Dear design office,

We supply robotics courses to schools and clubs and need a new kit: a four-wheel-drive WiFi robot car with a camera. We expect to sell 3,000 a year.

Pupils aged 12 and up build it with a screwdriver, a small spanner and a hex key, without soldering. After that it has a rough life. It hits walls at full speed, gets picked up by one end and set down hard on one wheel, and children hold the wheels while it is switched on. One switch must stop every drive.

The finished car has to go into a storage box 300 × 180 × 150 mm inside, and weigh no more than 700 g. It should reach 0.5 m/s on a classroom floor, turn round inside a 400 mm wide maze lane, and roll over the 4 mm edges of our floor mats. It must follow 19 mm black tape and notice a wall from 5 cm to 2 m away. The camera should look at least 80° to either side, up and down, with a live picture across a 30 m hall.

Our course is written for the UNO R3 controller pattern (68.6 × 53.3 mm, its standard holes and headers), so please keep to it. Power comes from two of our 18650 cells in series, 7.4 V. They are 2.2 Ah, 18.0 to 18.6 mm in diameter and 65 mm long, and we charge them outside the car. We want 1.5 hours of lesson use at an average of about 8 W.

We can pay €55 a kit without cells. Our maker is a small plastics moulder that also assembles electronics. Its presses take nothing longer than 120 mm, and it has no staff for hand finishing.

Kind regards,
Purchasing, school robotics

---

**What the maze lane decides**

The 400 mm lane settles the steering. With a steered front axle, a 128 mm wheelbase and 30° of lock, the middle of the rear axle runs on a radius of 128 / tan 30° = 222 mm. That circle is already 444 mm across before I add the car's width. So the wheels stay fixed and the car turns by running its sides at different speeds. The corner farthest from the middle is then the front of the distance sensor, 167 mm ahead and 21 mm out, which sweeps a circle of 337 mm.

Turning this way scrubs the tyres. I budget 600 g, or 5.9 N. At a friction of 0.7 the scrub moment is 0.7 × 5.9 × 64 = 264 N mm. The wheels work against it at half the track, 68 mm, so they need 3.9 N together, about 1 N each. On a 32.5 mm radius that is 0.032 N m per wheel. A long wheelbase makes this worse and a wide track helps, so I want the axles close together.

The price rules out a gearbox of our own. A TT gear motor, 1:48 with a plastic case, gives an estimated 0.03 N m running and 0.08 N m stalled, and one type serves all four corners. A skid turn needs slightly more than the running figure, so turns are for seconds, not minutes. The motors lie lengthwise with their cans facing each other. Each reaches 53.6 mm inward from its axle, so 128 mm leaves 21 mm between them. The track is 136 mm.

On Ø65 tyres, 240 rpm gives π × 0.065 × 4 = 0.82 m/s at 6 V. The motor bridges lose roughly 2 V of the 7.4 V, which leaves about 0.74 m/s unloaded.

**A chassis that fits no press**

A moulded tub would be 243 mm long, twice what the presses take, and would need the dearest tool in the kit. A flat deck laser-cut from 3 mm black PETG needs no tool, and extra holes cost little. Acrylic would be stiffer, but a fall from a desk can crack it into splinters that could cut a child. Its weakest section is at the cable slot, where 100 − 41 = 59 mm of width remains. If a child lifts the car by its nose, 5.9 N acts about 70 mm behind that section: 413 N mm over 59 × 3² / 6 = 88.5 mm³ is 4.7 MPa. A fivefold jerk gives 23 MPa, or about 35 MPa at the slot's round ends, and PETG yields at about 50 MPa.

The motors hang between T-shaped holders cut from the same sheet. Their heads rest on the deck, and two M3×30 screws clamp each pair across the gearbox. Sheet varies in thickness, so the slots take 2.6 to 3.4 mm. The deck between two holders is 0.08 mm wider than the gearbox, so the same screws also grip the deck. The upper nut's flat lies against the deck's underside and fixes the deck 44 mm above the floor.

For a hard landing on one wheel I take three times the weight, 18 N. It acts 20 mm outside the gearbox's outer bore, which gives 18 × 20 = 360 N mm there, fading to nothing at the inner bore. The weakest section is the acetal shaft's Ø4 waist between the bores, where about 290 N mm are left: 290 / 6.3 = 46 MPa. Acetal yields at about 65 MPa, but the waist's square shoulders can double the stress. That leaves no reserve for a hard landing, let alone a fall from a desk, so I need a motor with a stronger shaft.

**Wheels**

At 12,000 a year, hubs in moulded ABS and tyres in pressed natural rubber pay for their tools. The tyre stretches over the rim and needs no glue. The hub pushes onto the shaft's two flats, where six small ribs crush to fit, so pupils need no screw there.

**Looking up without hitting itself**

The camera head uses two 9 g servos, again bought. An upright pan servo would need a housing in the base and then a yoke floor above its horn. That puts the tilt axis about 43 mm above the deck. I hang the pan servo upside down instead. Its horn is screwed into a low base, and two yoke halves close round its case and ears. The tilt axis then stands at 39.5 mm. When the camera looks straight up, the tilt servo lies flat over the pan servo, with 39.5 − 6.1 − 33 = 0.4 mm between them. The price is that the pan servo's lead swings with the head, so both servo leads and the camera lead hang in free loops.

The tilting parts weigh less than 25 g, and their common centre lies less than 20 mm from the axis: at most 0.025 × 9.81 × 20 = 5 N mm, against some 50 N mm running and 147 N mm stalled. Pan lifts nothing on a level floor. Base, yoke and cradle are small ABS mouldings.

**Seeing tape and walls**

Three reflex sensors sit 10.5 mm apart. With the tape centred, the outer two look 1 mm past its edges. Two 28 mm standoffs put the sensor tips 7.5 mm above the floor. Coming off a 4 mm mat with the rear wheels still on it, the nose dips 4 × 68/128 = 2.1 mm. If a second mat lies ahead, 7.5 − 2.1 − 4 = 1.4 mm is left; with 30 mm standoffs the sensors would catch it by 0.6 mm.

The ultrasonic ranger stands ahead of the deck for a clear view, so it also meets the wall first. At 0.8 m/s the car carries 0.5 × 0.6 × 0.8² = 0.19 J. If it stops in 2 mm, that is about 100 N. The moulded bracket therefore backs the board with two deep legs, and two hooks only keep it from falling out.

**Boards and power**

Side by side, two UNO-size boards and the smaller WiFi adapter need 153 mm of a deck 100 mm wide. Stacked on their headers they take one footprint, 13.1 mm a floor: controller, motor driver, WiFi adapter. The bought radio core plugs in on top, with an outside antenna for the hall.

Average use is 8 W × 1.5 h = 12 Wh, and the cells hold 2 × 3.7 × 2.2 = 16.3 Wh. The peak is four motors at 1.2 A, 1.5 A for the 5 V converter and 0.1 A for the controller: 6.4 A. The battery plug is therefore a 10 A type. With a fuse on the driver, leads crushed ahead of it could start a fire. So a sleeved 7 A fuse is soldered to the tray's plus tag, and the plus lead starts behind it. It lies just above the deck at the tray's front edge. Pupils can't solder, so a blown fuse costs a new tray with its leads. The power button switches a MOSFET that feeds all drives, and a monitor does the same when the cells run low. The cells lie across the tail in a moulded tray, just behind the antenna, so they lift straight out.

Motor, ranger and line leads rise through the cable slot to plugs on the driver. The battery leads run forward beside the stack.

**Building and repair**

The factory solders the boards, the motor leads, the fuse and the battery leads, rivets the tray's contacts and stretches on the tyres. Pupils fit the standoffs and hang the motors, then add the controller, tray and the rest of the stack. The camera head follows, then the ranger and the tape sensors' board. Wheels go on near the end because they cover the motor screws, so a motor change starts by pulling a wheel. Plugs and cells come last.

**Against the brief**

- Storage box: met, 264 × 162 × 130 mm.
- Mass: met on paper, about 600 g of 700 g. The pieces may add up to some 30 g more, leads not counted, so the first kit must be weighed.
- Speed: 0.74 m/s unloaded; under load to be tested.
- Lane: met on paper, with 31 mm to spare each side if the car turns about its middle; uneven grip eats into that.
- Mat edges: not shown yet, 1.4 mm clear on paper at the tightest moment, with the rear wheels on one mat, the front ones in a gap and the tape sensors over a second mat. Tape reading has to be tested at that height, and so has the clearance, because the tyres give and a PETG deck sags more than an acrylic one. If the sensors touch, their standoffs must be shorter.
- Camera angles: 90° each way on paper, but 81° if a horn sits half a spline tooth off. That is too close to 80° to pass before the servos' travel is measured.
- Tape, wall distance and picture at 30 m: to be tested. The ranger sits only 22.5 mm above the floor and may hear it at long range; its bracket must then tip it up.
- UNO pattern and cells: met, with the standard holes and headers, and 18.9 mm bays for cells of up to 18.6 mm.
- Hand tools: met, if the spanner has a 4 and a 5.5 mm end, the hex key is 2 mm and the screwdriver takes small and large cross bits.
- One switch for all drives: met.
- 1.5 hours at 8 W: covered by the cells' capacity; to be tested.
- Bumps and hard landings: not met yet, to be tested with a stronger motor shaft.
- Held wheels: missed. The bridges have no heat sinks. In a lasting stall, and perhaps in long skid turns, they shut down until they cool. By then they can burn a finger, so the driver must cut off an overloaded motor while its bridge is safe to touch. I still have to work out how it senses each motor's load, and tests must find a limit that still lets the car turn.
- Presses: met, the longest moulding is 76 mm against 120 mm.
- €55: not costed, which must be done before release. The sheet-cut deck and holders, bought drives and small moulds serve it.

Some weak spots stay open. A fall from a desk may still crack the deck or a holder at their square inner corners, which need rounding, though a new deck needs no tool. PETG is tougher than acrylic but bends more; a drop test has to confirm that it doesn't splinter, and a trial cut must show that the laser leaves edges that need no finishing. The ranger is the bumper, and needs one ahead of it if wall tests break it. A knock on the camera goes into the servos' plastic bores and gears, so the head needs a guard. The hub's crush ribs lose grip if wheels are pulled often; the hub then needs a screw into the shaft. A USB plug has only about 38 mm before it meets the camera yoke, so I must ask the buyer how long theirs are.

The model doesn't have the motor cut-off, the stronger motor shaft, the rounded corners or the camera head's guard yet. They must be in before I release it.

design.py (build123d, millimetres) builds the pieces and their assembly, and ends with product, the parts list, where each made piece names the folder of its shop programs. Its other words: bodies: what moves as one, the first standing still; joins: how the copies of a body hold; joints: a tree, each at 0 in the pose drawn; couples: gears, screws, belts and cables; rolls: how it runs on the floor; cables: drawn only; order: each copy with the way it comes from, and how far; show: about six seconds of the product at work; along: threaded on before the wire is fixed; yearly: how many are made in a year; spec: the ratings, loads, sizes and flows of such a product; drives: what moves each axis; tools: tool points with their payload. Part 1 of 3:

FILE: design.py
"""4WD WiFi camera robot car. x: to the car's left, y: to its tail, z: up; the origin is on the floor between the axles."""

import math
from functools import cache

from build123d import *


UP = (Align.CENTER, Align.CENTER, Align.MIN)
SIDES = (1, -1)
DRAFT = 0.6
SLOPE = math.tan(math.radians(DRAFT))
M2_CLEAR, M3_CLEAR, TAPPING_PILOT = 2.2, 3.3, 1.5
M2_NUT_H, M3_NUT_H = 1.6, 2.4

# Deck
SHEET, DECK_Z = 3, 44  # each pair of motor holders grips the deck, and the flat of its upper nut sets the height
DECK_TOP = DECK_Z + SHEET
DECK_W, NOSE_Y, NOSE_R, SHOULDER_Y, SHOULDER_R = 100, -154.5, 82, -106, 10
TAIL_Y, TAIL_R, HOLLOW_Y, HOLLOW_R, HOLLOW_BLEND = 88.5, 11, 81.5, 85, 8
WINDOW, WINDOW_Y = (22.5, 12), -126.2
CABLE_SLOT, CABLE_SLOT_Y = (41, 16), -70.5
SPARE_PAIRS = [(23, -116.4), (23, -106), (15.4, -98.7), (60.3, -114.7), (39.4, -88.6), (39.4, -0.8), (39.4, 83), (22.6, 52.5), (14.5, 42.2)]
SPARE_HOLES = [(x, y) for x in (-11.5, 8.1) for y in (-32.8, 6.6)] + [(0, 34), (0, 53.2)]
WINDOW_HOLE_X = 14

# Wheels
TYRE_D, TYRE_W, WHEELBASE, TRACK = 65, 26, 128, 136
AXLE_Z = TYRE_D / 2
TREAD_WALL, SIDE_WALL, TYRE_SHOULDER, TYRE_STRETCH = 2.6, 2.7, 4, 1
GROOVES, GROOVE_W, GROOVE_DEPTH = (-6.6, -2.1, 2.1, 6.6), 0.8, 0.7
SIPES, SIPE_W, SIPE_DEPTH, SIPE_SLANT = 48, 0.7, 0.5, 35
RIM_D, RIM_WALL, RIM_THROAT_D, RIM_LIP, RIM_DRAFT = 46, 2.1, 37, 1.4, math.tan(math.radians(1))
SPOKES, SPOKE_W, SPOKE_FACE, SPOKE_DEPTH, SPOKE_POST_D = 5, 2.6, 22, 9, 3.6
BOSS_D, BOSS_OUT, CAP_H, DISH_D, DISH_DEPTH = 13.4, 4.5, 2.4, 9.5, 0.7
RIM_RIBS, RIM_RIB_W, RIM_RIB_H = 10, 1.3, 1.2  # keep the tyre's beads apart
HUB_PRESS, HUB_LAND, CRUSH_RIB_R, CRUSH_RIB_PITCH = 0.2, 3, 0.4, 2.2  # six crush ribs grip the shaft

# TT gear motor; its frame has the output shaft on z and the motor along x
GEARBOX_H, GEARBOX_W, GEARBOX_END, GEARBOX_WALL, GEARBOX_R = 22.4, 18.8, 25.7, 1.2, 4
FIXING_X, FIXING_PITCH = 20.5, 17.5
SHAFT_D, SHAFT_FLATS, SHAFT_L, SHAFT_WAIST = 5.4, 3.7, 37, 4
NECK_END, NECK_W, HOOK_X, STRAP_W, STRAP_T = 39, 17.2, 33, 8, 0.6
CAN_D, CAN_W, CAN_X, CAN_END, CAP_END, CAP_BOSS = 20, 15, 26, 46, 51, 2  # size 130 motor
TAG_X, TAG_Y, TAG_Z = 48.5, 5.5, -10
CASE_SCREW, PEG_HOLE, PEG_HOLE_D, NECK_BLEND = (23.2, 5.9), (23.9, 9.2), 1.5, 0.7
MOTOR_X = 39
TT_MODULE, TT_PIN_D = 0.5, 1.5  # gear train
TT_STAGES = [(8, 24), (9, 36), (15, 30), (15, 30)]  # pinion and wheel, from the motor on: 1:48
TT_PIN_X = TT_MODULE * sum(TT_STAGES[1]) / 2

# Motor holders
HOLDER_W, HOLDER_HEAD, HOLDER_FOOT, HOLDER_PLAY = 11.8, (16, 3), 5, 0.2
SHEET_SCATTER = 0.4  # the deck's slots and the holders' long holes take sheet of 2.6 to 3.4
HOLDER_GRIP = 0.08  # the deck between two holders is this much wider than the gearbox, so the motor's screws clamp it too
HOLDER_Y = WHEELBASE / 2 - FIXING_X
HOLDER_OFF = (GEARBOX_W + SHEET) / 2

# SG90 servo; its frame has the shaft on z, the case's bottom on z = 0 and the motor toward +x
SERVO_L, SERVO_W, SERVO_H, SERVO_BODY, SERVO_DOME = 23, 12.2, 29, 22, 26
SERVO_MID, SERVO_WALL, SERVO_SEAM, SERVO_SHELF, SERVO_BLEND = 5.6, 0.8, 4, 16.6, 0.5
EAR_L, EAR_PITCH, EAR_Z, EAR_T = 32.2, 28, 15.8, 2.2
EAR_TOP = EAR_Z + EAR_T
SPLINE_D, SPLINE_TEETH = 4.8, 20
SERVO_LEAD_Z = 2
SERVO_STAGES = [(9, 47), (10, 38), (8, 32), (7, 23)]  # pinion and wheel, from the motor on: 1:261
SERVO_PIN_X, SERVO_MOTOR_X = 5.3, 10.4  # the first wheel clears the potentiometer's stem by 0.2
SERVO_SCREWS = [(SERVO_MID + s * 10.3, s * 4.9) for s in SIDES]
HORN_HUB_D, HORN_H, HORN_T, HORN_WEB = 7, 3.7, 1.6, 1  # horns
HORN_FACE = SERVO_H + HORN_WEB
CROSS_R, CROSS_W, CROSS_SCREW_R, CROSS_HOLE, CROSS_PILOT = 8.2, 4, 6, 1.5, 1.1
ARM_HORN_L, ARM_HORN_TIP, ARM_HORN_DIP, HORN_PRESS = 13.5, 2, 360 / SPLINE_TEETH, 0.09

# Pan-tilt mount; heights count from the deck's top
PAN_Y, TILT_AHEAD, TILT_H = -113.2, 17, 39.5
BASE, BASE_T, BASE_Y, BASE_HOLES = (37, 33), 2.5, -6.2, (32, 27)
SOCKET_D, SOCKET_WALL, SOCKET_H, HORN_SEAT = 20, 1.4, 7.8, 3
PAN_SERVO_H = HORN_SEAT + HORN_FACE
YOKE_L, YOKE_HALF_W, YOKE_FOOT, YOKE_TOP, YOKE_FLARE, YOKE_SILL = 36, 8.6, 8.3, 17.4, 22.2, 25
YOKE_SCREW_H, YOKE_SCREW_PITCH = 12.7, 30.4
ARM_X, ARM_T, ARM_END_R, ARM_KNEE, ARM_THROAT = 13.3, 2, 3.8, (-4, 38.5), 33.5
ARM_WINDOW = [(-3.5, YOKE_SILL + 0.5), (7, YOKE_SILL + 0.5), (-3.5, 31)]
ARM_RIB, ARM_RIB_TOP, ARM_RIB_CLEAR = 1, 33, 9  # the arm is thicker where the tilt servo doesn't pass
ARM_OUT = ARM_X + ARM_T
PIVOT_D, PIVOT_PLAY, PAD_RIM = 3.5, 0.25, 1.5
TILT_SERVO_X = SERVO_DOME / 2

# Cradle; its frame has the tilt axis on x, y up and z forward
CRADLE_W, CRADLE_TOP, CRADLE_R, CRADLE_WAIST, CRADLE_TONGUE_W, CRADLE_FOOT = 34, 26.5, 8, -3.6, 24, -10.6
CRADLE_BACK, CRADLE_T = 6.3, 2.4
CRADLE_FRONT = CRADLE_BACK + CRADLE_T
CLIP_L, CLIP_H, CLIP_T, CLIP_WINDOW = 16, 9.5, 2, (13.5, 2.4)
LEDGE_L, LEDGE_T, LEDGE_H = 12, 1.2, 2
LUG_T, LUG_R, EYE_T, EYE_R = 4.3, 2.05, 1.4, 3.4
LUG_X = TILT_SERVO_X - EAR_Z
CAMERA, CAMERA_T, CAMERA_Y, CAMERA_PLAY, TAPE_T = 28, 1.2, 9.7, 0.5, 1

# Boards; the stack's frame is that of the UNO R3 standard: u along the board, v across it
PCB_T, PITCH, FINE_PITCH, XH_PITCH, POST, LEAD_OUT = 1.6, 2.54, 2, 2.5, 0.64, 2.9
PIN_HOLE, FINE_HOLE, BOARD_HOLE, CONTACT_GRIP = 1, 0.8, 3.2, 0.08
UNO_AT, UNO_L, UNO_W, UNO_NOSE = (24.8, -47), 66.04, 53.34, 2.54
UNO_HOLES = [(13.97, 2.54), (15.24, 50.8), (66.04, 7.62), (66.04, 35.56)]
UNO_OUTLINE = [(0, 0), (UNO_L, 0), (UNO_L, 2.54), (UNO_L + UNO_NOSE, 5.08), (UNO_L + UNO_NOSE, 37.85), (UNO_L, 40.39), (UNO_L, 51.82), (64.52, UNO_W), (0, UNO_W)]
SHORT_STANDOFF, LONG_STANDOFF, STANDOFF_AF, STANDOFF_STUD = 6, 28, 4.7, 6
STRIP_H, HEADER_H, FINE_STRIP_H, FINE_HEADER_H = 8.5, 3, 4.3, 2
ROW_ENDS = {"power": 45.72, "analog": 63.5, "high": 41.66, "low": 63.5}  # u of each header's last pin
ROW_IN = {"power": 1, "analog": 1, "high": -1, "low": -1}
CONTROLLER_Z = DECK_TOP + SHORT_STANDOFF
DRIVER_Z = CONTROLLER_Z + PCB_T + STRIP_H + HEADER_H
ADAPTER_Z = DRIVER_Z + PCB_T + STRIP_H + HEADER_H
CORE_Z = ADAPTER_Z + PCB_T + FINE_STRIP_H + FINE_HEADER_H
ADAPTER, ADAPTER_AT = (44, 46.6), (43.7, UNO_W / 2)
CORE, CORE_T, CORE_AT, CORE_PINS, CORE_ROWS = (39, 23), 1.2, (42, 35.3), 19, 20
USB_AT, JACK_AT, ISP_AT = (10.7, 39.2), (11.5, 9.8), (64.9, 27.94)
USB_PINS = [(0, -1.25, 0.92), (0, 1.25, 0.92), (-2, 1.25, 0.92), (-2, -1.25, 0.92), (-4.71, -6.02, 2.3), (-4.71, 6.02, 2.3)]
JACK_PINS = [(0, 0, (1, 3.5)), (-6, 0, (1, 3)), (-3, -4.7, (3, 1))]  # slots for the flat tabs of a DC-005 jack
BUTTON_AT, LINE_PORT_AT, SERVO_PORT_AT, BATTERY_PORT_AT = (6.5, 7.6), (6.6, 23.6), (6.6, 48.6), (26.4, 6.2)
PORT_ROW_U, MOTOR_PORT_V, RANGER_PORT_V = 14.2, (4.8, 13.35, 35.5, 44.05), 24.42
BATTERY_PORT_SIZE, BATTERY_PLUG_AT = (9.6, 7.6, 10), (0, 1.5, 4.4)
VH_PITCH, VH_POST, VH_HOLE, VH_FLOOR, VH_PLUG, VH_LATCH = 3.96, 1.14, 1.7, 2.4, (7.86, 6.4, 13.5), (4, 1.6)  # JST VH
XH_H, XH_FLOOR, XH_PLUG_H, SERVO_PORT_H, SERVO_PLUG_H = 7, 2, 7.8, 11.5, 14
CAMERA_PORT_AT, COAX_AT, CORE_COAX_AT, ANTENNA_AT = (24.6, 15), (55.5, 15), (16, 0), (61.5, 15)
COAX_PINS = [(0, 0, 1.3), *[(a * PITCH, b * PITCH, 1.4) for a in SIDES for b in SIDES]]  # MCX land pattern: four legs on a 5.08 square
ANTENNA_AXIS, ANTENNA_REACH, ANTENNA_H = 4.8, 27, 47
LINE_BOARD, LINE_Y, LINE_HOLE_X, LINE_SENSOR_PITCH, LINE_SENSOR_Y, LINE_SOCKET_Y = (54, 20), -126.2, 23, 10.5, -6, 5
LINE_Z = DECK_Z - LONG_STANDOFF - PCB_T

# HC-SR04 ranger
RANGER, RANGER_Y, RANGER_Z, RANGER_CAN_D, RANGER_CAN_L, RANGER_CAN_PITCH = (45, 20), -155, 22.5, 16, 12, 26
RANGER_HOLES, RANGER_SOCKET_Z = (41.4, 16.4), 7
BRACKET_T, BRACKET_WEB, BRACKET_LEG, BRACKET_FLANGE, BRACKET_PIN = 2.5, 2, 2.8, 16, 1.5
SNAP_X, SNAP_T, SNAP_L, SNAP_DEPTH, SNAP_SLIT, SNAP_BARB, SNAP_PLAY = 22.65, 1.8, 6, 7, 1.05, 0.9, 0.2
BRACKET_HOLE, NUT_WAY, NUT_RIB = (7, -147.9), 5.5, (1.3, 1.9)

TRAY_L, TRAY_W, TRAY_H, TRAY_FLOOR, TRAY_WALL, TRAY_END, TRAY_DIVIDER = 76, 42, 21, 2.6, 1.5, 2, 1.2
TRAY_Y, TRAY_SCREW_PITCH = 65.2, 29  # on the deck's rearmost pair of holes 29 apart, so that both cells lift out behind the antenna
TRAY_SIDE_H, TRAY_END_R, TRAY_NOTCH, TRAY_SLIT = 17.5, 7, (23, 6), 1.4
TRAY_BOSS_D, TRAY_BOSS_H, CSK_D, CSK_SUNK = 9, 4.2, 6.8, 0.6  # seats for ISO 10642 M3 heads, between the cells
FINGER_SILL = 4.2  # the rear notch lets a finger under the rear cell
DIVIDER_GAP = 37  # the way to both screws, and for a finger under the front cell
CELL_D, CELL_L, CELL_PITCH = 18.4, 65, 20.1
CELL_H = TRAY_FLOOR + CELL_D / 2
CATCH_PITCH, CATCH_L, CATCH_OUT, CATCH_H, CATCH_WINDOW = 48, 6, 1.4, 16.3, 3.2  # leave 17.6 to the divider, and so keep cells of 18.0 to 18.6 in
CONTACT_T, CONTACT_W, CONTACT_HOLE = 0.3, 10, 3.1  # contacts
TAG_L, TAG_W, TAG_HOLE, TAG_TURN = 10.8, 3, 1.2, 135  # each solder eye lies in a lower corner of its bay, outside the cell's rim
LEAD_WINDOW, LEAD_WINDOW_H, TAG_RELIEF = (3.4, 3.4), 6, 0.8  # the lead's way through the floor, and room behind the eye
FUSE_D, FUSE_L, FUSE_LEG, FUSE_START, FUSE_DROP = 3.4, 9, 0.65, 1.2, 7.2  # hangs from the plus tag's eye, between the deck and the tray's floor
EYELET_D, EYELET_HEAD, EYELET_HEAD_T, EYELET_ROLL, EYELET_RECESS = 3, 5.6, 1, 0.35, (7, 0.8)
RAMP_W, RAMP_OUT, RAMP_FOOT = 5, 0.7, CELL_H + CONTACT_W / 2 + 0.3  # leads the cell onto each plus contact, whose domed head stands 0.3 higher
SPRING_WIRE, SPRING_EYE, SPRING_BASE, SPRING_TURNS, SPRING_FREE = 0.8, 3.1, 10, 3, 8  # 3.1 N/mm, 8 N on the cell, solid at 2.7
SPRING_EYELET_HEAD = 4.5
SPRING_TOP = SPRING_EYELET_HEAD + 2 * SPRING_WIRE + 0.4  # the eyelet's head and the anvil that backs it go in through the tip coil
CONTACT_X = TRAY_L / 2 - TRAY_END - CONTACT_T
SPRING_FITTED = 2 * CONTACT_X - EYELET_HEAD_T - CELL_L


def row(count, pitch):
    """Places of a row of pins about its middle."""
    return [(k - (count - 1) / 2) * pitch for k in range(count)]


def header_at(name, pins, inset=0):
    """Middle (u, v) of a shield header that ends on the UNO R3 row of that name; inset moves it inboard by whole pitches."""
    edge = PITCH if ROW_IN[name] > 0 else UNO_W - PITCH
    return ROW_ENDS[name] - (pins - 1) * PITCH / 2, edge + ROW_IN[name] * inset * PITCH


CONTROLLER_STRIPS = {"power": 8, "analog": 6, "high": 10, "low": 8}
DRIVER_STRIPS = {"power": 6, "analog": 6, "high": 10, "low": 8}
ADAPTER_STRIPS = {"power": 6, "analog": 6, "high": 8, "low": 8}
DRIVER_TOP_STRIPS = ADAPTER_STRIPS
DECK_UNO_HOLES = [(UNO_AT[0] - v, UNO_AT[1] + u) for u, v in UNO_HOLES]
DECK_TRAY_HOLES = [(x, TRAY_Y) for x in row(2, TRAY_SCREW_PITCH)]
DECK_BASE_HOLES = [(x, PAN_Y + BASE_Y + y) for x in row(2, BASE_HOLES[0]) for y in row(2, BASE_HOLES[1])]
DECK_LINE_HOLES = [(s * LINE_HOLE_X, LINE_Y) for s in SIDES]
DECK_BRACKET_HOLES = [(s * BRACKET_HOLE[0], BRACKET_HOLE[1]) for s in SIDES]
CORNERS = [(1, -1), (-1, -1), (1, 1), (-1, 1)]  # side and end: front left, front right, rear left, rear right


# ---------------------------------------------------------------- chassis

def make_deck():
    slot_w = SHEET + SHEET_SCATTER
    slot_xs = [MOTOR_X + x for x in row(2, GEARBOX_W + HOLDER_GRIP + slot_w)]  # the outer one is a notch in the edge
    with BuildPart() as deck:
        with BuildSketch() as plan:
            with Locations((0, NOSE_Y + NOSE_R)):
                Circle(NOSE_R)
            with Locations((0, SHOULDER_Y)):
                Rectangle(2 * NOSE_R, 2 * NOSE_R, align=(Align.CENTER, Align.MIN), mode=Mode.SUBTRACT)
                Rectangle(DECK_W, TAIL_Y - SHOULDER_Y, align=(Align.CENTER, Align.MIN))
            fillet([v for v in plan.vertices() if v.Y > 0], TAIL_R)
            fillet([v for v in plan.vertices() if v.Y < 0 and abs(v.X) < DECK_W / 2 + 1], SHOULDER_R)
            fillet([v for v in plan.vertices() if abs(v.X) > DECK_W / 2 + 2 * SHOULDER_R], 0.5)
            with Locations((0, HOLLOW_Y + HOLLOW_R)):
                Circle(HOLLOW_R, mode=Mode.SUBTRACT)
            fillet([v for v in plan.vertices() if v.Y > HOLLOW_Y and abs(v.X) < DECK_W / 2 - TAIL_R - 1], HOLLOW_BLEND)
            with Locations((0, WINDOW_Y)):
                RectangleRounded(*WINDOW, 0.5, mode=Mode.SUBTRACT)
            with Locations((0, CABLE_SLOT_Y)):
                SlotOverall(*CABLE_SLOT, mode=Mode.SUBTRACT)
            with Locations([(side * x, end * HOLDER_Y) for side, end in CORNERS for x in slot_xs]):
                Rectangle(slot_w, HOLDER_W + HOLDER_PLAY, mode=Mode.SUBTRACT)
        extrude(amount=SHEET)
        with Locations(DECK_UNO_HOLES + DECK_TRAY_HOLES + DECK_LINE_HOLES + DECK_BRACKET_HOLES + SPARE_HOLES + [(s * x, y) for x, y in SPARE_PAIRS for s in SIDES]):
            Hole(M3_CLEAR / 2)
        with Locations(DECK_BASE_HOLES + [(s * WINDOW_HOLE_X, WINDOW_Y) for s in SIDES]):
            Hole(M2_CLEAR / 2)
    return deck.part


def make_motor_holder():
    """T-shaped holder; the origin is level with the axle."""
    neck, foot = DECK_TOP - AXLE_Z, -FIXING_PITCH / 2 - HOLDER_FOOT
    with BuildPart() as holder:
        with BuildSketch() as plan:
            with Locations((0, foot)):
                Rectangle(HOLDER_W, neck - foot, align=(Align.CENTER, Align.MIN))
            with Locations((0, neck)):
                Rectangle(*HOLDER_HEAD, align=(Align.CENTER, Align.MIN))
            fillet([v for v in plan.vertices() if abs(v.Y - neck) > 1], 1)
            with GridLocations(0, FIXING_PITCH, 1, 2):
                SlotCenterToCenter(2 * SHEET_SCATTER, M3_CLEAR, rotation=90, mode=Mode.SUBTRACT)
        extrude(amount=SHEET)
    return holder.part


# ---------------------------------------------------------------- wheels

def two_flats(d, flats):
    """Section of the TT motor's shaft and can."""
    with BuildSketch() as section:
        Circle(d / 2)
        Rectangle(2 * d, flats, mode=Mode.INTERSECT)
    return section.sketch


HUB_SEAT = MOTOR_X + SHAFT_L / 2 - (TRACK - TYRE_W) / 2  # where the shaft's end stops in the hub


def make_wheel_hub():
    """The rim's inner edge is on z = 0; the mould parts at the spokes' face."""
    r, bore, throat, face = RIM_D / 2, RIM_D / 2 - RIM_WALL, RIM_THROAT_D / 2, SPOKE_FACE
    lean_in, lean_out = face * RIM_DRAFT, (TYRE_W - face) * RIM_DRAFT
    with BuildPart() as hub:
        with BuildSketch(Plane.XZ):  # rim, with a funnel down to the spokes
            Polygon((bore + lean_in, 0), (r - lean_in, 0), (r, face), (r - lean_out, TYRE_W), (r - RIM_LIP, TYRE_W), (throat, face), (throat + 0.1, face - RIM_LIP), (bore, face - RIM_LIP), align=None)
        revolve(axis=Axis.Z)
        with BuildSketch(Plane.XZ):  # boss and dished cap
            Polygon((0, -BOSS_OUT), (BOSS_D / 2 - (face + BOSS_OUT) * RIM_DRAFT, -BOSS_OUT), (BOSS_D / 2, face), (BOSS_D / 2 - 0.5, face + CAP_H), (DISH_D / 2, face + CAP_H),
                    (DISH_D / 2 - 1, face + CAP_H - DISH_DEPTH), (0, face + CAP_H - DISH_DEPTH), align=None)
        revolve(axis=Axis.Z)
        with BuildSketch(Plane.XY.offset(face)):  # spokes
            with PolarLocations((bore + BOSS_D / 2) / 2, SPOKES, start_angle=180):
                Rectangle(bore - BOSS_D / 2 + 2, SPOKE_W)
        extrude(amount=-SPOKE_DEPTH, taper=2)
        with BuildSketch(Plane.XY.offset(face - 0.4)):  # ejector posts at their ends
            with PolarLocations(throat + SPOKE_POST_D / 2 + 0.2, SPOKES, start_angle=180):
                Circle(SPOKE_POST_D / 2)
        extrude(amount=-SPOKE_DEPTH - 1.5, taper=1)
        for length in (TYRE_W - SIDE_WALL - face, SIDE_WALL - face):  # ribs between the tyre's beads
            with BuildSketch(Plane.XY.offset(face)):
                with PolarLocations(r, RIM_RIBS):
                    Rectangle(2 * RIM_RIB_H, RIM_RIB_W + 0.2)
            extrude(amount=length, taper=DRAFT)
        seat = Plane.XY.offset(HUB_SEAT - HUB_LAND) * two_flats(SHAFT_D, SHAFT_FLATS)  # for the TT motor's 5.4 x 3.7 shaft
        extrude(seat, HUB_LAND, mode=Mode.SUBTRACT)
        extrude(seat, HUB_LAND - HUB_SEAT - BOSS_OUT, taper=-0.6, mode=Mode.SUBTRACT)
        chamfer(hub.faces().sort_by(Axis.Z)[0].inner_wires()[0].edges(), 0.4)
        sunk = CRUSH_RIB_R - HUB_PRESS / 2
        with Locations((0, 0, HUB_SEAT - HUB_LAND)):
            with Locations([(s * (SHAFT_D / 2 + sunk), 0) for s in SIDES] + [(x, s * (SHAFT_FLATS / 2 + sunk)) for x in row(2, CRUSH_RIB_PITCH) for s in SIDES]):
                Cylinder(CRUSH_RIB_R, HUB_LAND, align=UP)
                Cone(CRUSH_RIB_R / 2, CRUSH_RIB_R, 1.5, align=(Align.CENTER, Align.CENTER, Align.MAX))  # lead-in
        with Locations((0, 0, HUB_SEAT)):  # cored behind the seat
            Cone(1.7, 1.4, face - 0.3 - HUB_SEAT, align=UP, mode=Mode.SUBTRACT)
    return hub.part


def tyre_blank():
    """The tyre without its tread pattern, about its middle plane."""
    r, bead = TYRE_D / 2, (RIM_D - TYRE_STRETCH) / 2 - SPOKE_FACE * RIM_DRAFT
    with BuildPart() as blank:
        with BuildSketch(Plane.XZ) as section:
            with Locations((bead, 0)):
                Rectangle(r - bead, TYRE_W, align=(Align.MIN, Align.CENTER))
            fillet(section.vertices().group_by(Axis.X)[-1], TYRE_SHOULDER)
            chamfer(section.vertices().group_by(Axis.X)[0], RIM_D / 2 - bead)
            RectangleRounded(2 * (r - TREAD_WALL), TYRE_W - 2 * SIDE_WALL, TYRE_SHOULDER - TREAD_WALL, mode=Mode.SUBTRACT)
        revolve(axis=Axis.Z)
    return blank.part


def make_tyre():
    r, edge = TYRE_D / 2, TYRE_W / 2
    floor = r - SIPE_DEPTH
    with BuildPart() as sipes:
        with BuildSketch(Plane.XZ):  # across both shoulders
            for s in SIDES:
                outline = [(floor, s * GROOVES[2]), (r + 1, s * GROOVES[2]), (r + 1, s * (edge + 1)), (r - 3.5, s * (edge + 0.2)), (r - 1.5, s * (edge - 1.5)), (floor, s * (edge - 3.6))]
                Polygon(*outline[::s], align=None)
        extrude(amount=SIPE_W / 2, both=True)
        with Locations(Rot(0, 0, 180 / SIPES) * Pos(floor + 1, 0, 0) * Rot(SIPE_SLANT, 0, 0)):  # slanted in the middle rib
            Box(2, SIPE_W, 2 * GROOVES[2] / math.cos(math.radians(SIPE_SLANT)))
    with BuildPart() as tyre:
        add(tyre_blank())
        with BuildSketch(Plane.XZ):
            with Locations([(r, z) for z in GROOVES]):
                Rectangle(2 * GROOVE_DEPTH, GROOVE_W)
        revolve(axis=Axis.Z, mode=Mode.SUBTRACT)
        with PolarLocations(0, SIPES):
            add(sipes.part, mode=Mode.SUBTRACT)
    return tyre.part


# ---------------------------------------------------------------- gears of the bought drives

def spur(teeth, module, z, toward, gap=False):
    """Involute outline at height z, with a tooth (or a gap) facing its mate at the angle toward."""
    pitch, pressure = teeth * module / 2, math.radians(20)
    base = pitch * math.cos(pressure)
    involute = lambda r: math.tan(a := math.acos(min(base / r, 1))) - a
    half = lambda r: (math.pi / 2 - 0.14) / teeth + involute(pitch) - involute(r)
    radii = (pitch - 1.2 * module, pitch, pitch + 0.85 * module)
    first = math.radians(toward) + gap * math.pi / teeth
    flanks = [[(r * math.cos(a), r * math.sin(a)) for r in radii[::-s] for a in [first + 2 * math.pi * k / teeth + s * half(r)]] for k in range(teeth) for s in (-1, 1)]
    with BuildSketch(Plane.XY.offset(z)) as outline:
        with BuildLine():
            add([Edge.make_three_point_arc(*flank) for flank in flanks] + [Edge.make_line(a[-1], b[0]) for a, b in zip(flanks, flanks[1:] + flanks[:1])])
        make_face()
    return outline.sketch


def compound_gear(wheel, pinion, toward, bore):
    """A wheel and a pinion in one; each is (teeth, module, z from, z to)."""
    with BuildPart() as gear:
        extrude(spur(*wheel[:3], toward[0], gap=True), wheel[3] - wheel[2])
        extrude(spur(*pinion[:3], toward[1]), pinion[3] - pinion[2])
        Cylinder(bore / 2, 100, mode=Mode.SUBTRACT)
    return gear.part


# ---------------------------------------------------------------- TT gear motor, bought

def along_motor(x):
    """Plane across the motor at x, with its flats square to the output shaft."""
    return Plane.YZ.offset(x)


@cache
def gearbox_case():
    h, w = GEARBOX_H / 2, GEARBOX_W / 2
    with BuildPart() as case:
        with BuildSketch() as plan:
            with Locations((-h, 0)):
                Rectangle(h + GEARBOX_END, GEARBOX_H, align=(Align.MIN, Align.CENTER))
            fillet(plan.vertices().group_by(Axis.X)[0], GEARBOX_R)
        extrude(amount=w, both=True)
        extrude(along_motor(GEARBOX_END) * two_flats(GEARBOX_H - 0.4, NECK_W), NECK_END - GEARBOX_END)
        fillet(case.faces().sort_by(Axis.X)[-1].edges(), NECK_BLEND)
        with BuildSketch():  # end tab
            with Locations((-h - 2, 0)):
                RectangleRounded(6, 5, 1)
            with Locations((-h - 2.5, 0)):
                Circle(1.3, mode=Mode.SUBTRACT)
        extrude(amount=-2.5)
        with Locations((TT_PIN_X, 0, w)):  # locating nub
            Cylinder(2, 1.8, align=UP)
        with Locations((HOOK_X, 0, 0)):  # hooks for the strap
            Box(3, 4, NECK_W + 2 * STRAP_T)
        with BuildSketch():  # room for the gears
            with Locations((GEARBOX_WALL - h, 0)):
                RectangleRounded(h + 16, GEARBOX_H - 2 * GEARBOX_WALL, GEARBOX_R - GEARBOX_WALL, align=(Align.MIN, Align.CENTER))
            with Locations((TT_PIN_X, 0)):
                Circle(8.6)
                Rectangle(13, 7, align=(Align.MIN, Align.CENTER))
        extrude(amount=w - GEARBOX_WALL, both=True, mode=Mode.SUBTRACT)
        extrude(along_motor(CAN_X) * two_flats(CAN_D, CAN_W), NECK_END, mode=Mode.SUBTRACT)
        with Locations(along_motor(CAN_X)):
            Cylinder(3, 4, mode=Mode.SUBTRACT)
        Cylinder(SHAFT_D / 2 + 0.05, SHAFT_L, mode=Mode.SUBTRACT)
        with Locations((TT_PIN_X, 0, 0)):
            Cylinder(TT_PIN_D / 2, GEARBOX_W - 0.8, mode=Mode.SUBTRACT)
        with Locations([(FIXING_X, y, 0) for y in row(2, FIXING_PITCH)]):
            Cylinder(BOARD_HOLE / 2, SHAFT_L, mode=Mode.SUBTRACT)
        with Locations([(CASE_SCREW[0], s * CASE_SCREW[1], -w) for s in SIDES]):
            Cylinder(1.7, 2, align=UP, mode=Mode.SUBTRACT)
            Cylinder(0.9, 16, align=UP, mode=Mode.SUBTRACT)
        with Locations([(PEG_HOLE[0], s * PEG_HOLE[1], z) for s in SIDES for z in (w, -w)]):  # cored pegs that locate the halves
            Cylinder(PEG_HOLE_D / 2, 6, mode=Mode.SUBTRACT)
    return case.part


def make_gearbox_half(keep):
    with BuildPart() as half:
        add(gearbox_case())
        split(bisect_by=Plane.XY, keep=keep)
    return half.part


def make_case_screw(d, length, head_d, head_h):
    """Small cross-head screw inside a bought drive; the shank points to +z."""
    with BuildPart() as screw:
        Cylinder(d / 2, length, align=UP)
        with Locations((0, 0, -head_h)):
            Cylinder(head_d / 2, head_h, align=UP)
            for turn in (0, 90):
                Box(0.6 * head_d, 0.15 * head_d, head_h, rotation=(0, 0, turn), mode=Mode.SUBTRACT)
    return screw.part


def make_pin(d, length):
    with BuildPart() as pin:
        Cylinder(d / 2, length, align=UP)
    return pin.part


def make_motor_strap():
    start, end = HOOK_X - 3.5, CAP_END + CAP_BOSS
    with BuildPart() as strap:
        with BuildSketch(Plane.XZ) as side:
            with Locations((start, 0)):
                Rectangle(end + STRAP_T - start, NECK_W + 2 * STRAP_T, align=(Align.MIN, Align.CENTER))
                Rectangle(end - start, NECK_W, align=(Align.MIN, Align.CENTER), mode=Mode.SUBTRACT)
            fillet([v for v in side.vertices() if v.X > end + STRAP_T / 2], 3 + STRAP_T)
            fillet([v for v in side.vertices() if abs(v.X - end) < 0.01], 3)
        extrude(amount=STRAP_W / 2, both=True)
        with Locations((HOOK_X, 0, 0)):
            Box(3, 4, 2 * NECK_W, mode=Mode.SUBTRACT)
    return strap.part


def make_motor_can():
    with BuildPart() as can:
        extrude(along_motor(CAN_X) * two_flats(CAN_D, CAN_W), CAN_END - CAN_X)
        extrude(along_motor(CAN_X + 0.5) * two_flats(CAN_D - 1, CAN_W - 1), CAN_END, mode=Mode.SUBTRACT)
        with Locations(along_motor(CAN_X - 1.6)):  # front bush
            Cylinder(3, 2, align=UP)
            Cylinder(1.03, 3, align=UP, mode=Mode.SUBTRACT)
    return can.part


def make_motor_magnet():
    with BuildPart() as magnet:
        with BuildSketch(along_motor(CAN_X + 2.5)):
            Circle(CAN_D / 2 - 0.5)
            Circle(6.9, mode=Mode.SUBTRACT)
            Rectangle(CAN_D, 11, align=(Align.MIN, Align.CENTER), mode=Mode.INTERSECT)
        extrude(amount=13)
    return magnet.part


def make_motor_brush():
    """Leaf with its solder tag; the second one is turned half round its length."""
    with BuildPart() as brush:
        with BuildSketch(Plane.YZ):
            Polygon((TAG_Y - 0.2, TAG_Z), (TAG_Y + 0.2, TAG_Z), (TAG_Y + 0.2, -4.6), (2.2, -1.6), (2.2, 2), (1.85, 2), (1.85, -1.8), (TAG_Y - 0.2, -4.8), align=None)
        extrude(amount=0.9, both=True)
    return brush.part


BRUSH_PLACES = [Pos(TAG_X, 0, 0) * Rot(0, 0, turn) for turn in (0, 180)]


def make_motor_end_cap():
    brushes = [place * make_motor_brush() for place in BRUSH_PLACES]
    with BuildPart() as cap:
        extrude(along_motor(CAN_END) * two_flats(CAN_D, CAN_W), CAP_END - CAN_END)
        fillet(cap.faces().sort_by(Axis.X)[-1].edges(), 1.2)
        with Locations(along_motor(CAP_END)):
            Cylinder(5, CAP_BOSS, align=UP)
            Cylinder(1.03, 2 * CAP_BOSS - 0.6, mode=Mode.SUBTRACT)
        with Locations([(CAN_END + 1.2, s * CAN_D / 2, 0) for s in SIDES]):  # notches for the can's tabs
            Box(2.4, 1.4, 2.6, mode=Mode.SUBTRACT)
        extrude(along_motor(CAN_END) * two_flats(CAN_D - 4, CAN_W - 3), CAP_END - CAN_END - 1, mode=Mode.SUBTRACT)
        add(brushes, mode=Mode.SUBTRACT)
    return cap.part


def make_motor_armature():
    """Three wound poles, commutator and shaft, along z from the output shaft's axis."""
    with BuildPart() as rotor:
        with BuildSketch(Plane.XY.offset(CAN_X + 4)):  # pole shoes
            Circle(6.5)
            Circle(5.5, mode=Mode.SUBTRACT)
            with PolarLocations(6, 3, start_angle=60):
                Rectangle(3, 2, mode=Mode.SUBTRACT)
        extrude(amount=10)
        with BuildSketch(Plane.XY.offset(CAN_X + 2)):  # windings
            with PolarLocations(3, 3):
                RectangleRounded(4.8, 5.2, 1)
        extrude(amount=14)
        with Locations((0, 0, CAN_X - 9.5)):
            Cylinder(1, 36, align=UP)
        with Locations((0, 0, CAN_END - 1)):
            Cylinder(1.8, 4.8, align=UP)
    return rotor.part


def make_motor_pinion():
    with BuildPart() as pinion:
        extrude(spur(TT_STAGES[0][0], TT_MODULE, CAN_X - 9.5, -90), 4)
        Cylinder(1, 100, mode=Mode.SUBTRACT)
    return pinion.part


def make_crown_gear():
    (driver, teeth), pinion = TT_STAGES[0], TT_STAGES[1][0]
    r, pitch_z = teeth * TT_MODULE / 2, -driver * TT_MODULE / 2
    with BuildPart() as tooth:
        with BuildSketch(Plane.YZ.offset(r - 0.4)):
            Polygon((-0.5, pitch_z - 0.7), (0.5, pitch_z - 0.7), (0.1, pitch_z + 0.4), (-0.1, pitch_z + 0.4), align=None)
        extrude(amount=1.1)
    with BuildPart() as crown:
        with Locations((0, 0, -4.6)):
            Cylinder(r + 0.8, 4.6 + pitch_z - 0.6, align=UP)
            Cylinder(1.8, 7.2, align=UP)
        with PolarLocations(0, teeth, start_angle=180 / teeth):
            add(tooth.part)
        extrude(spur(pinion, TT_MODULE, -8, 180), 3.4)
        Cylinder(TT_PIN_D / 2 + 0.03, 100, mode=Mode.SUBTRACT)
    return crown.part


def make_idler_gear():
    return compound_gear((TT_STAGES[1][1], TT_MODULE, -7.6, -5.2), (TT_STAGES[2][0], TT_MODULE, -5.2, 5), (0, 0), SHAFT_WAIST + 0.08)


def make_third_gear():
    return compound_gear((TT_STAGES[2][1], TT_MODULE, 2.8, 4.9), (TT_STAGES[3][0], TT_MODULE, 4.9, 8), (180, 180), TT_PIN_D + 0.06)


def make_output_shaft():
    with BuildPart() as shaft:
        extrude(two_flats(SHAFT_D, SHAFT_FLATS), SHAFT_L / 2, both=True)
        chamfer([e for e in shaft.edges() if abs(e.center().Z) > SHAFT_L / 2 - 0.1], 0.3)
        Cylinder(SHAFT_D / 2, GEARBOX_W + 1)
        with BuildSketch(Plane.XY.offset(-7.8)):  # waist for the idler gear
            Circle(SHAFT_D)
            Circle(SHAFT_WAIST / 2, mode=Mode.SUBTRACT)
        extrude(amount=13, mode=Mode.SUBTRACT)
        extrude(spur(TT_STAGES[3][1], TT_MODULE, 5.2, 0, gap=True), 2.8)
        with Locations([(0, 0, s * SHAFT_L / 2) for s in SIDES]):
            Cylinder(0.9, 12, mode=Mode.SUBTRACT)
    return shaft.part


# ---------------------------------------------------------------- SG90 servo and horns, bought

def servo_module(stage):
    return 2 * (SERVO_PIN_X if stage else SERVO_MOTOR_X - SERVO_PIN_X) / sum(SERVO_STAGES[stage])


def spline(z):
    with BuildSketch(Plane.XY.offset(z)) as section:
        Polygon(*[Vector(SPLINE_D / 2 - 0.2 * (k % 2), 0).rotate(Axis.Z, 180 * k / SPLINE_TEETH) for k in range(2 * SPLINE_TEETH)], align=None)
    return section.sketch


@cache
def servo_case():
    def domes(less):
        with BuildSketch(Plane.XY.offset(SERVO_BODY - 1)) as plan:
            Circle(5.9 - less)
            with Locations((SERVO_PIN_X, 0)):
                Circle(2.8 - less)
        return plan.sketch

    with BuildPart() as case:
        with BuildSketch():
            with Locations((SERVO_MID, 0)):
                RectangleRounded(SERVO_L, SERVO_W, 0.8)
        extrude(amount=SERVO_BODY)
        fillet(case.faces().sort_by(Axis.Z)[-1].edges(), SERVO_BLEND)
        extrude(domes(0.05), SERVO_DOME - SERVO_BODY + 1)
        fillet(case.faces().sort_by(Axis.Z)[-1].edges(), SERVO_BLEND)
        with BuildSketch(Plane.XY.offset(EAR_Z)):  # ears with open holes
            with Locations((SERVO_MID, 0)):
                RectangleRounded(EAR_L, SERVO_W, 1)
                with GridLocations(EAR_PITCH, 0, 2, 1):
                    Circle(M2_CLEAR / 2, mode=Mode.SUBTRACT)
                with GridLocations(EAR_L - 1, 0, 2, 1):
                    Rectangle(2, 1, mode=Mode.SUBTRACT)
        extrude(amount=EAR_T)
        for low, high in ((SERVO_WALL, SERVO_SHELF), (SERVO_SHELF + SERVO_WALL, SERVO_BODY - SERVO_WALL)):  # motor room and gear room
            with BuildSketch(Plane.XY.offset(low)):
                with Locations((SERVO_MID, 0)):
                    Rectangle(SERVO_L - 2 * SERVO_WALL, SERVO_W - 2 * SERVO_WALL)
                with Locations(SERVO_SCREWS):
                    Circle(1.1, mode=Mode.SUBTRACT)
            extrude(amount=high - low, mode=Mode.SUBTRACT)
        extrude(domes(SERVO_WALL), SERVO_DOME - SERVO_BODY + 1 - SERVO_WALL, mode=Mode.SUBTRACT)
        for x, d, low, high in ((0, SPLINE_D + 0.1, SERVO_BODY, SERVO_H), (0, 1.4, SERVO_SHELF, EAR_TOP), (SERVO_MOTOR_X, 1, SERVO_SHELF, EAR_TOP), (SERVO_PIN_X, 0.9, SERVO_SHELF, SERVO_DOME - 0.4)):
            with Locations((x, 0, low)):
                Cylinder(d / 2, high - low, align=UP, mode=Mode.SUBTRACT)
        with Locations(SERVO_SCREWS):
            Cylinder(0.5, 20.5, align=UP, mode=Mode.SUBTRACT)
            Cylinder(0.9, 0.7, align=UP, mode=Mode.SUBTRACT)
        with Locations((SERVO_MID + SERVO_L / 2, 0, SERVO_LEAD_Z)):  # way out for the lead
            Box(3, 4, 1.4, mode=Mode.SUBTRACT)
    return case.part


def make_servo_shell(low, high):
    """Bottom cover, body or gear cover: the case between two seams."""
    with BuildPart() as shell:
        add(servo_case())
        with Locations((0, 0, low)):
            Box(2 * EAR_L, 2 * SERVO_W, high - low, align=UP, mode=Mode.INTERSECT)
    return shell.part


def make_servo_motor():
    with BuildPart() as motor:
        extrude(Plane.XY.offset(SERVO_SHELF - 12) * two_flats(10, 8), 12)
        with Locations((0, 0, SERVO_SHELF - 11.4)):
            Cylinder(3, 10.8, align=UP, mode=Mode.SUBTRACT)
            Cylinder(0.43, 12, align=UP, mode=Mode.SUBTRACT)
    return motor.part


def make_servo_rotor():
    with BuildPart() as rotor:
        with Locations((0, 0, SERVO_SHELF - 11.2)):
            Cylinder(2.8, 10.4, align=UP)
            Cylinder(0.4, 13, align=UP)
        extrude(spur(SERVO_STAGES[0][0], servo_module(0), 17.6, 180), 1.1)
    return rotor.part


def make_servo_potentiometer():
    with BuildPart() as pot:
        with Locations((0, 0, SERVO_SHELF - 4.5)):
            Cylinder(4.3, 4.5, align=UP)
            Cylinder(0.68, 4.5, align=UP, mode=Mode.SUBTRACT)
        with Locations([(-3, y, SERVO_SEAM - 0.4) for y in row(3, 2)]):  # leads down to the board
            Cylinder(0.25, SERVO_SHELF - SERVO_SEAM - 4, align=UP)
    return pot.part


def make_servo_board():
    with BuildPart() as board:
        with Locations((SERVO_MID, 0, SERVO_SEAM - 1.2)):
            Box(19.5, 7.4, 0.8, align=UP)
        with Locations((1, 0, SERVO_SEAM - 2.6)):  # control chip
            Box(5, 4, 1.4, align=UP)
        with Locations([(SERVO_MOTOR_X + x, 0, SERVO_SEAM - 0.4) for x in row(2, 7)]):  # the motor's tags
            Box(0.5, 1.2, SERVO_SHELF - 12 - SERVO_SEAM + 0.4, align=UP)
    return board.part


def make_servo_gear(stage):
    """The wheel of one stage with the pinion of the next."""
    low, mid, high = [(17.6, 18.6, 19.8), (18.8, 19.7, 21), (19.95, 20.9, 25)][stage]
    toward, bore = [((0, 180), 0.96), ((0, 0), 1.36), ((180, 180), 0.96)][stage]
    return compound_gear((SERVO_STAGES[stage][1], servo_module(stage), low, mid), (SERVO_STAGES[stage + 1][0], servo_module(stage + 1), mid, high), toward, bore)


def make_servo_output():
    with BuildPart() as output:
        extrude(spur(SERVO_STAGES[3][1], servo_module(3), 21.3, 0, gap=True), 3.7)
        with Locations((0, 0, 25)):
            Cylinder(SPLINE_D / 2, SERVO_DOME - 25, align=UP)
        extrude(spline(SERVO_DOME), SERVO_H - SERVO_DOME)
        with Locations((0, 0, SERVO_SHELF - 4)):  # turns the potentiometer
            Cylinder(0.65, 9, align=UP)
        with Locations((0, 0, SERVO_H)):
            Hole(1, 4.5)
    return output.part


def arm_horn_outline(more=0):
    with BuildSketch() as outline:
        r, tip = HORN_HUB_D / 2 + more, ARM_HORN_TIP + more
        lean = math.degrees(math.acos((r - tip) / ARM_HORN_L))
        touch = lambda x, radius, s: Vector(x, 0) + Vector(radius, 0).rotate(Axis.Z, s * lean)
        Polygon(touch(0, r, -1), touch(ARM_HORN_L, tip, -1), touch(ARM_HORN_L, tip, 1), touch(0, r, 1), align=None)
        Circle(r)
        with Locations((ARM_HORN_L, 0)):
            Circle(tip)
    return outline.sketch


def cross_horn_outline(more=0):
    with BuildSketch() as outline:
        for turn in (0, 90):
            SlotOverall(2 * (CROSS_R + more), CROSS_W + 2 * more, rotation=turn)
        Circle(HORN_HUB_D / 2 + more)
    return outline.sketch


def make_horn(outline, holes, hole_d):
    """In the servo's frame, on its 20-tooth spline."""
    with BuildPart() as horn:
        extrude(Plane.XY.offset(HORN_FACE) * outline, -HORN_T)
        with Locations((0, 0, HORN_FACE - HORN_H)):
            Cylinder(HORN_HUB_D / 2, HORN_H, align=UP)
        extrude(spline(SERVO_H), -HORN_H, mode=Mode.SUBTRACT)
        with Locations((0, 0, HORN_FACE)):
            Hole(M2_CLEAR / 2)
            with Locations([(x, 0) for x in holes]):
                Hole(hole_d / 2)
    return horn.part


# ---------------------------------------------------------------- pan-tilt mount

def make_mount_base():
    """The origin is on the pan axis."""
    bore = SOCKET_D / 2 - SOCKET_WALL
    with BuildPart() as base:
        with BuildSketch():
            with Locations((0, BASE_Y)):
                RectangleRounded(*BASE, 1.5)
        extrude(amount=BASE_T, taper=1)
        with Locations((0, 0, BASE_T)):
            Cone(SOCKET_D / 2, SOCKET_D / 2 - SOCKET_H * SLOPE, SOCKET_H - BASE_T, align=UP)
        with Locations((0, 0, HORN_SEAT + HORN_T)):
            Cone(bore, bore + SOCKET_H * SLOPE, SOCKET_H - HORN_SEAT - HORN_T, align=UP, mode=Mode.SUBTRACT)
        extrude(Plane.XY.offset(HORN_SEAT) * cross_horn_outline(0.1), HORN_T, mode=Mode.SUBTRACT)  # keys the cross horn
        Hole(2.6)
        with Locations([(0, s * CROSS_SCREW_R) for s in SIDES]):
            Hole(CROSS_PILOT / 2)
        with Locations([(x, y - PAN_Y) for x, y in DECK_BASE_HOLES]):  # for four M2 screws
            Hole(M2_CLEAR / 2 + 0.1)
    return base.part


YOKE_INSIDE = [(ARM_X, YOKE_FLARE + 2), (SERVO_W / 2, YOKE_TOP + 1.5), (0, YOKE_TOP + 1.2)]  # the flare's inner face, where the mould parts
TILT_AT = (-TILT_AHEAD, TILT_H)


def servo_pocket():
    """Room for the pan servo and its ears in the left yoke half."""
    with BuildPart() as pocket:
        for length, height, middle in ((SERVO_L + 0.3, 2 * TILT_H, YOKE_TOP), (EAR_L + 0.3, EAR_T + 0.2, PAN_SERVO_H - EAR_Z - EAR_T / 2)):
            with BuildSketch(Plane.YZ):
                with Locations((SERVO_MID, middle)):
                    Rectangle(length, height)
            extrude(amount=SERVO_W / 2, taper=DRAFT)
    return pocket.part


@cache
def yoke_frame():
    """What both halves share, as the left one: servo clamp, flare and arm."""
    front, rear = SERVO_MID - YOKE_L / 2, SERVO_MID + YOKE_L / 2
    lean, heel = ARM_OUT * SLOPE, rear - ARM_OUT + YOKE_HALF_W
    with BuildPart() as frame:
        with BuildSketch(Plane.XZ.offset(-SERVO_MID)):
            Polygon((0, YOKE_FOOT), (YOKE_HALF_W, YOKE_FOOT + YOKE_HALF_W * SLOPE), (YOKE_HALF_W, YOKE_TOP), (ARM_OUT, YOKE_FLARE), (ARM_OUT, YOKE_INSIDE[0][1]), *YOKE_INSIDE, align=None)
        extrude(amount=YOKE_L / 2, both=True)
        with BuildSketch():  # draft on both ends, and the flare's rear corner
            Polygon((0, front), (ARM_OUT, front + lean), (ARM_OUT, heel), (YOKE_HALF_W, rear - YOKE_HALF_W * SLOPE), (0, rear), align=None)
        extrude(amount=TILT_H, mode=Mode.INTERSECT)
        with BuildSketch(Plane.YZ.offset(ARM_X)) as arm:
            Polygon((front + 0.6, YOKE_FLARE + 0.5), (heel - 0.5, YOKE_FLARE + 0.5), (heel - 0.5, YOKE_SILL), ARM_KNEE, (-TILT_AHEAD + 0.6, TILT_H + ARM_END_R - 0.1), (-TILT_AHEAD - 0.6, TILT_H - ARM_END_R + 0.1), (front + 0.6, ARM_THROAT), align=None)
            with Locations(TILT_AT):
                Circle(ARM_END_R)
            Polygon(*ARM_WINDOW, align=None, mode=Mode.SUBTRACT)
        extrude(amount=ARM_T)
        with BuildSketch(Plane.YZ.offset(ARM_X)):
            add(arm.sketch_local)
            Rectangle(2 * YOKE_L, 2 * ARM_RIB_TOP, mode=Mode.INTERSECT)
            with Locations(TILT_AT):
                Circle(ARM_RIB_CLEAR, mode=Mode.SUBTRACT)
        extrude(amount=-ARM_RIB)
        add(servo_pocket(), mode=Mode.SUBTRACT)
    return frame.part


def yoke_screw_holes(d):
    """Cored holes, d across at the joint face."""
    with BuildPart() as holes:
        with Locations([Plane.YZ * Pos(SERVO_MID + y, YOKE_SCREW_H) for y in row(2, YOKE_SCREW_PITCH)]):
            Cone(d / 2, d / 2 + 0.11, YOKE_HALF_W, align=UP)
    return holes.part


def make_yoke_left():
    with BuildPart() as yoke:
        add(yoke_frame())
        with BuildSketch(Plane.YZ.offset(ARM_OUT)):  # tilt pivot
            with Locations(TILT_AT):
                Circle(PIVOT_D / 2)
        extrude(amount=CRADLE_W / 2 + 0.5 - ARM_OUT)
        chamfer(yoke.faces().sort_by(Axis.X)[-1].edges(), 0.4)
        add(yoke_screw_holes(M2_CLEAR), mode=Mode.SUBTRACT)
    return yoke.part


def make_yoke_right():
    face = HORN_FACE - TILT_SERVO_X
    on_axis = lambda x: Plane.YZ.offset(x) * Pos(*TILT_AT) * Rot(0, 0, -ARM_HORN_DIP)
    with BuildPart() as yoke:
        add(yoke_frame())
        extrude(on_axis(ARM_X) * arm_horn_outline(PAD_RIM), face - ARM_X, taper=1.5)  # pad and recess for the tilt horn
        extrude(on_axis(face) * arm_horn_outline(-HORN_PRESS / 2), -HORN_T, mode=Mode.SUBTRACT)
        with Locations(on_axis(ARM_X)):
            Cylinder((HORN_HUB_D - HORN_PRESS) / 2, face - ARM_X, align=UP, mode=Mode.SUBTRACT)
        add(yoke_screw_holes(TAPPING_PILOT - 0.1), mode=Mode.SUBTRACT)
        mirror(about=Plane.YZ, mode=Mode.REPLACE)
    return yoke.part


LUG_YS = [SERVO_MID + y for y in row(2, EAR_PITCH)]


def cradle_lug(x, thick, y, r, low, high):
    """Web on the cradle's back from low to high, round about a hole at y; it thins toward its end."""
    touch = lambda root, s: Vector(y, 0) + Vector(r, 0).rotate(Axis.Z, math.degrees(math.atan2(CRADLE_BACK, root - y) + s * math.acos(r / math.hypot(root - y, CRADLE_BACK))))
    lean = (CRADLE_BACK + r) * SLOPE
    with BuildPart() as lug:
        with BuildSketch(Plane.YZ.offset(x)):
            Polygon((low, CRADLE_BACK), touch(low, 1), touch(high, -1), (high, CRADLE_BACK), align=None)
            with Locations((y, 0)):
                Circle(r)
        extrude(amount=thick)
        with BuildSketch(Plane.XZ):
            Polygon((x, CRADLE_BACK), (x + lean, -r), (x + thick - lean, -r), (x + thick, CRADLE_BACK), align=None)
        extrude(amount=CRADLE_W, both=True, mode=Mode.INTERSECT)
    return lug.part

def make_cradle():
    room = CAMERA + CAMERA_PLAY
    clip_y = CRADLE_WAIST + 1.5 + CLIP_L / 2
    seat = LUG_X - CRADLE_BACK * SLOPE
    webs = [cradle_lug(seat, LUG_T, LUG_YS[0], LUG_R, CRADLE_FOOT, LUG_YS[0] + LUG_R + 0.15),
            cradle_lug(seat, LUG_T, LUG_YS[1], LUG_R, LUG_YS[1] - LUG_R - 0.15, CRADLE_TOP - 1.5),
            cradle_lug(CRADLE_W / 2 - EYE_T, EYE_T, 0, EYE_R, CRADLE_WAIST, 10)]
    with BuildPart() as cradle:
        with BuildSketch(Plane.XY.offset(CRADLE_BACK)) as plan:
            with Locations((0, CRADLE_WAIST)):
                Rectangle(CRADLE_W, CRADLE_TOP - CRADLE_WAIST, align=(Align.CENTER, Align.MIN))
                Rectangle(CRADLE_TONGUE_W, CRADLE_WAIST - CRADLE_FOOT, align=(Align.CENTER, Align.MAX))
            fillet(plan.vertices().group_by(Axis.Y)[-1], CRADLE_R)
            with Locations([(s * (room - CLIP_WINDOW[1] - 0.6) / 2, clip_y + 1.5) for s in SIDES]):
                SlotOverall(*CLIP_WINDOW, rotation=90, mode=Mode.SUBTRACT)
        extrude(amount=CRADLE_T)
        with BuildSketch(Plane.XY.offset(CRADLE_FRONT)):  # side clips for a 28 x 28 camera board
            with Locations([(s * (room + CLIP_T) / 2, clip_y) for s in SIDES]):
                Rectangle(CLIP_T, CLIP_L)
        extrude(amount=CLIP_H, taper=DRAFT)
        with BuildSketch(Plane.XY.offset(CRADLE_FRONT)):  # ledges above and below it
            with Locations([(0, CAMERA_Y + s * (room + LEDGE_T) / 2) for s in SIDES]):
                Rectangle(LEDGE_L, LEDGE_T)
        extrude(amount=LEDGE_H, taper=2)
        add(webs)  # two lugs for the servo's ears, and the pivot eye
        with BuildSketch(Plane.YZ.offset(LUG_X - 1)):
            with Locations([(y, 0) for y in LUG_YS]):
                Circle(TAPPING_PILOT / 2)
        extrude(amount=LUG_T + 2, mode=Mode.SUBTRACT)
        with Locations(Plane.YZ.offset(CRADLE_W / 2)):
            Cylinder((PIVOT_D + PIVOT_PLAY) / 2, 3 * EYE_T, mode=Mode.SUBTRACT)
    return cradle.part


# ---------------------------------------------------------------- camera and ranger, bought; ranger bracket

CAMERA_CORNERS = [(x, y) for x in row(2, CAMERA - 4.4) for y in row(2, CAMERA - 4.4)]
CAMERA_SOCKET_AT = (3.5, CAMERA / 2 - 2.2)
CAMERA_PADS = [(x - 4, CAMERA_SOCKET_AT[1]) for x in row(3, PITCH)]


def make_camera_tape():
    with BuildPart() as tape:
        Box(20, 24, TAPE_T, align=UP)
    return tape.part


def make_camera_board():
    with BuildPart() as board:
        Box(CAMERA, CAMERA, CAMERA_T, align=UP)
        with Locations(CAMERA_CORNERS):
            Hole(1.8)
        for x, y, size in ((-10.5, 7.5, (3.2, 3.6, 1.8)), (-4, -6.5, (3, 2, 1.2)), (7, 3.5, (1.6, 0.9, 0.7)), (8, 0.5, (0.9, 1.6, 0.7)), (6, -4.5, (0.9, 1.6, 0.7)), (2, -7.5, (1.6, 2.6, 0.7)), (8, -9, (0.9, 1.6, 0.7)),
                           (-7, 8, (1.6, 0.9, 0.7)), (-5.5, 4, (1.6, 0.9, 0.7))):
            with Locations((x, y, CAMERA_T)):
                Box(*size, align=UP)
        with Locations((0, 0, CAMERA_T)):  # sensor and lens holder
            Box(8.5, 8.5, 4.2, align=UP)
    return board.part


def make_camera_pad():
    with BuildPart() as pad:
        Box(1.4, 2.4, 0.2, align=UP)
    return pad.part


def make_ring(d, bore, height):
    with BuildPart() as ring:
        Cylinder(d / 2, height, align=UP)
        Hole(bore / 2)
    return ring.part


def make_camera_lens():
    with BuildPart() as lens:
        Cylinder(2.2, 0.8, align=UP)
        fillet(lens.edges().sort_by(Axis.Z)[-1], 0.7)
    return lens.part


def make_ranger_board():
    """Its front face is on z = 0 and the cans point to +z."""
    with BuildPart() as board:
        with BuildSketch():
            RectangleRounded(*RANGER, 1)
            with GridLocations(*RANGER_HOLES, 2, 2):
                Circle(0.9, mode=Mode.SUBTRACT)
            with Locations([(x, RANGER_SOCKET_Z) for x in row(4, XH_PITCH)]):
                Circle(PIN_HOLE / 2, mode=Mode.SUBTRACT)
        extrude(amount=-PCB_T)
        with Locations([(x, -2.5, -PCB_T - 1.5) for x in row(3, 14)]):  # chips
            Box(4, 8.7, 1.5, align=UP)
    return board.part


def make_ranger_can():
    with BuildPart() as can:
        Cylinder(RANGER_CAN_D / 2, RANGER_CAN_L, align=UP)
        chamfer(can.edges().sort_by(Axis.Z)[-1], 0.4)
        with Locations((0, 0, RANGER_CAN_L)):
            Hole(RANGER_CAN_D / 2 - 1.2, 1.2)
    return can.part


def make_ranger_screen():
    with BuildPart() as screen:
        Cylinder(RANGER_CAN_D / 2 - 1.2, 0.6, align=UP)
        for turn in (0, 90):
            with Locations(Pos(0, 0, 0.6) * Rot(0, 0, turn)):
                with GridLocations(1.8, 0, 7, 1):
                    Box(0.5, RANGER_CAN_D, 0.5, mode=Mode.SUBTRACT)
    return screen.part


BRACKET_TOP = DECK_Z - RANGER_Z


def bracket_hook_windows():
    """Room behind the barbs, which the mould's core forms through the slits beside the legs."""
    with BuildPart() as windows:
        with BuildSketch(Plane.XZ.offset(SNAP_PLAY)):
            with GridLocations(2 * SNAP_X - SNAP_BARB + 0.1, 0, 2, 1):
                Rectangle(SNAP_BARB + 0.1, SNAP_L + 0.4)
        extrude(amount=-PCB_T - SNAP_PLAY, taper=-3)
    return windows.part
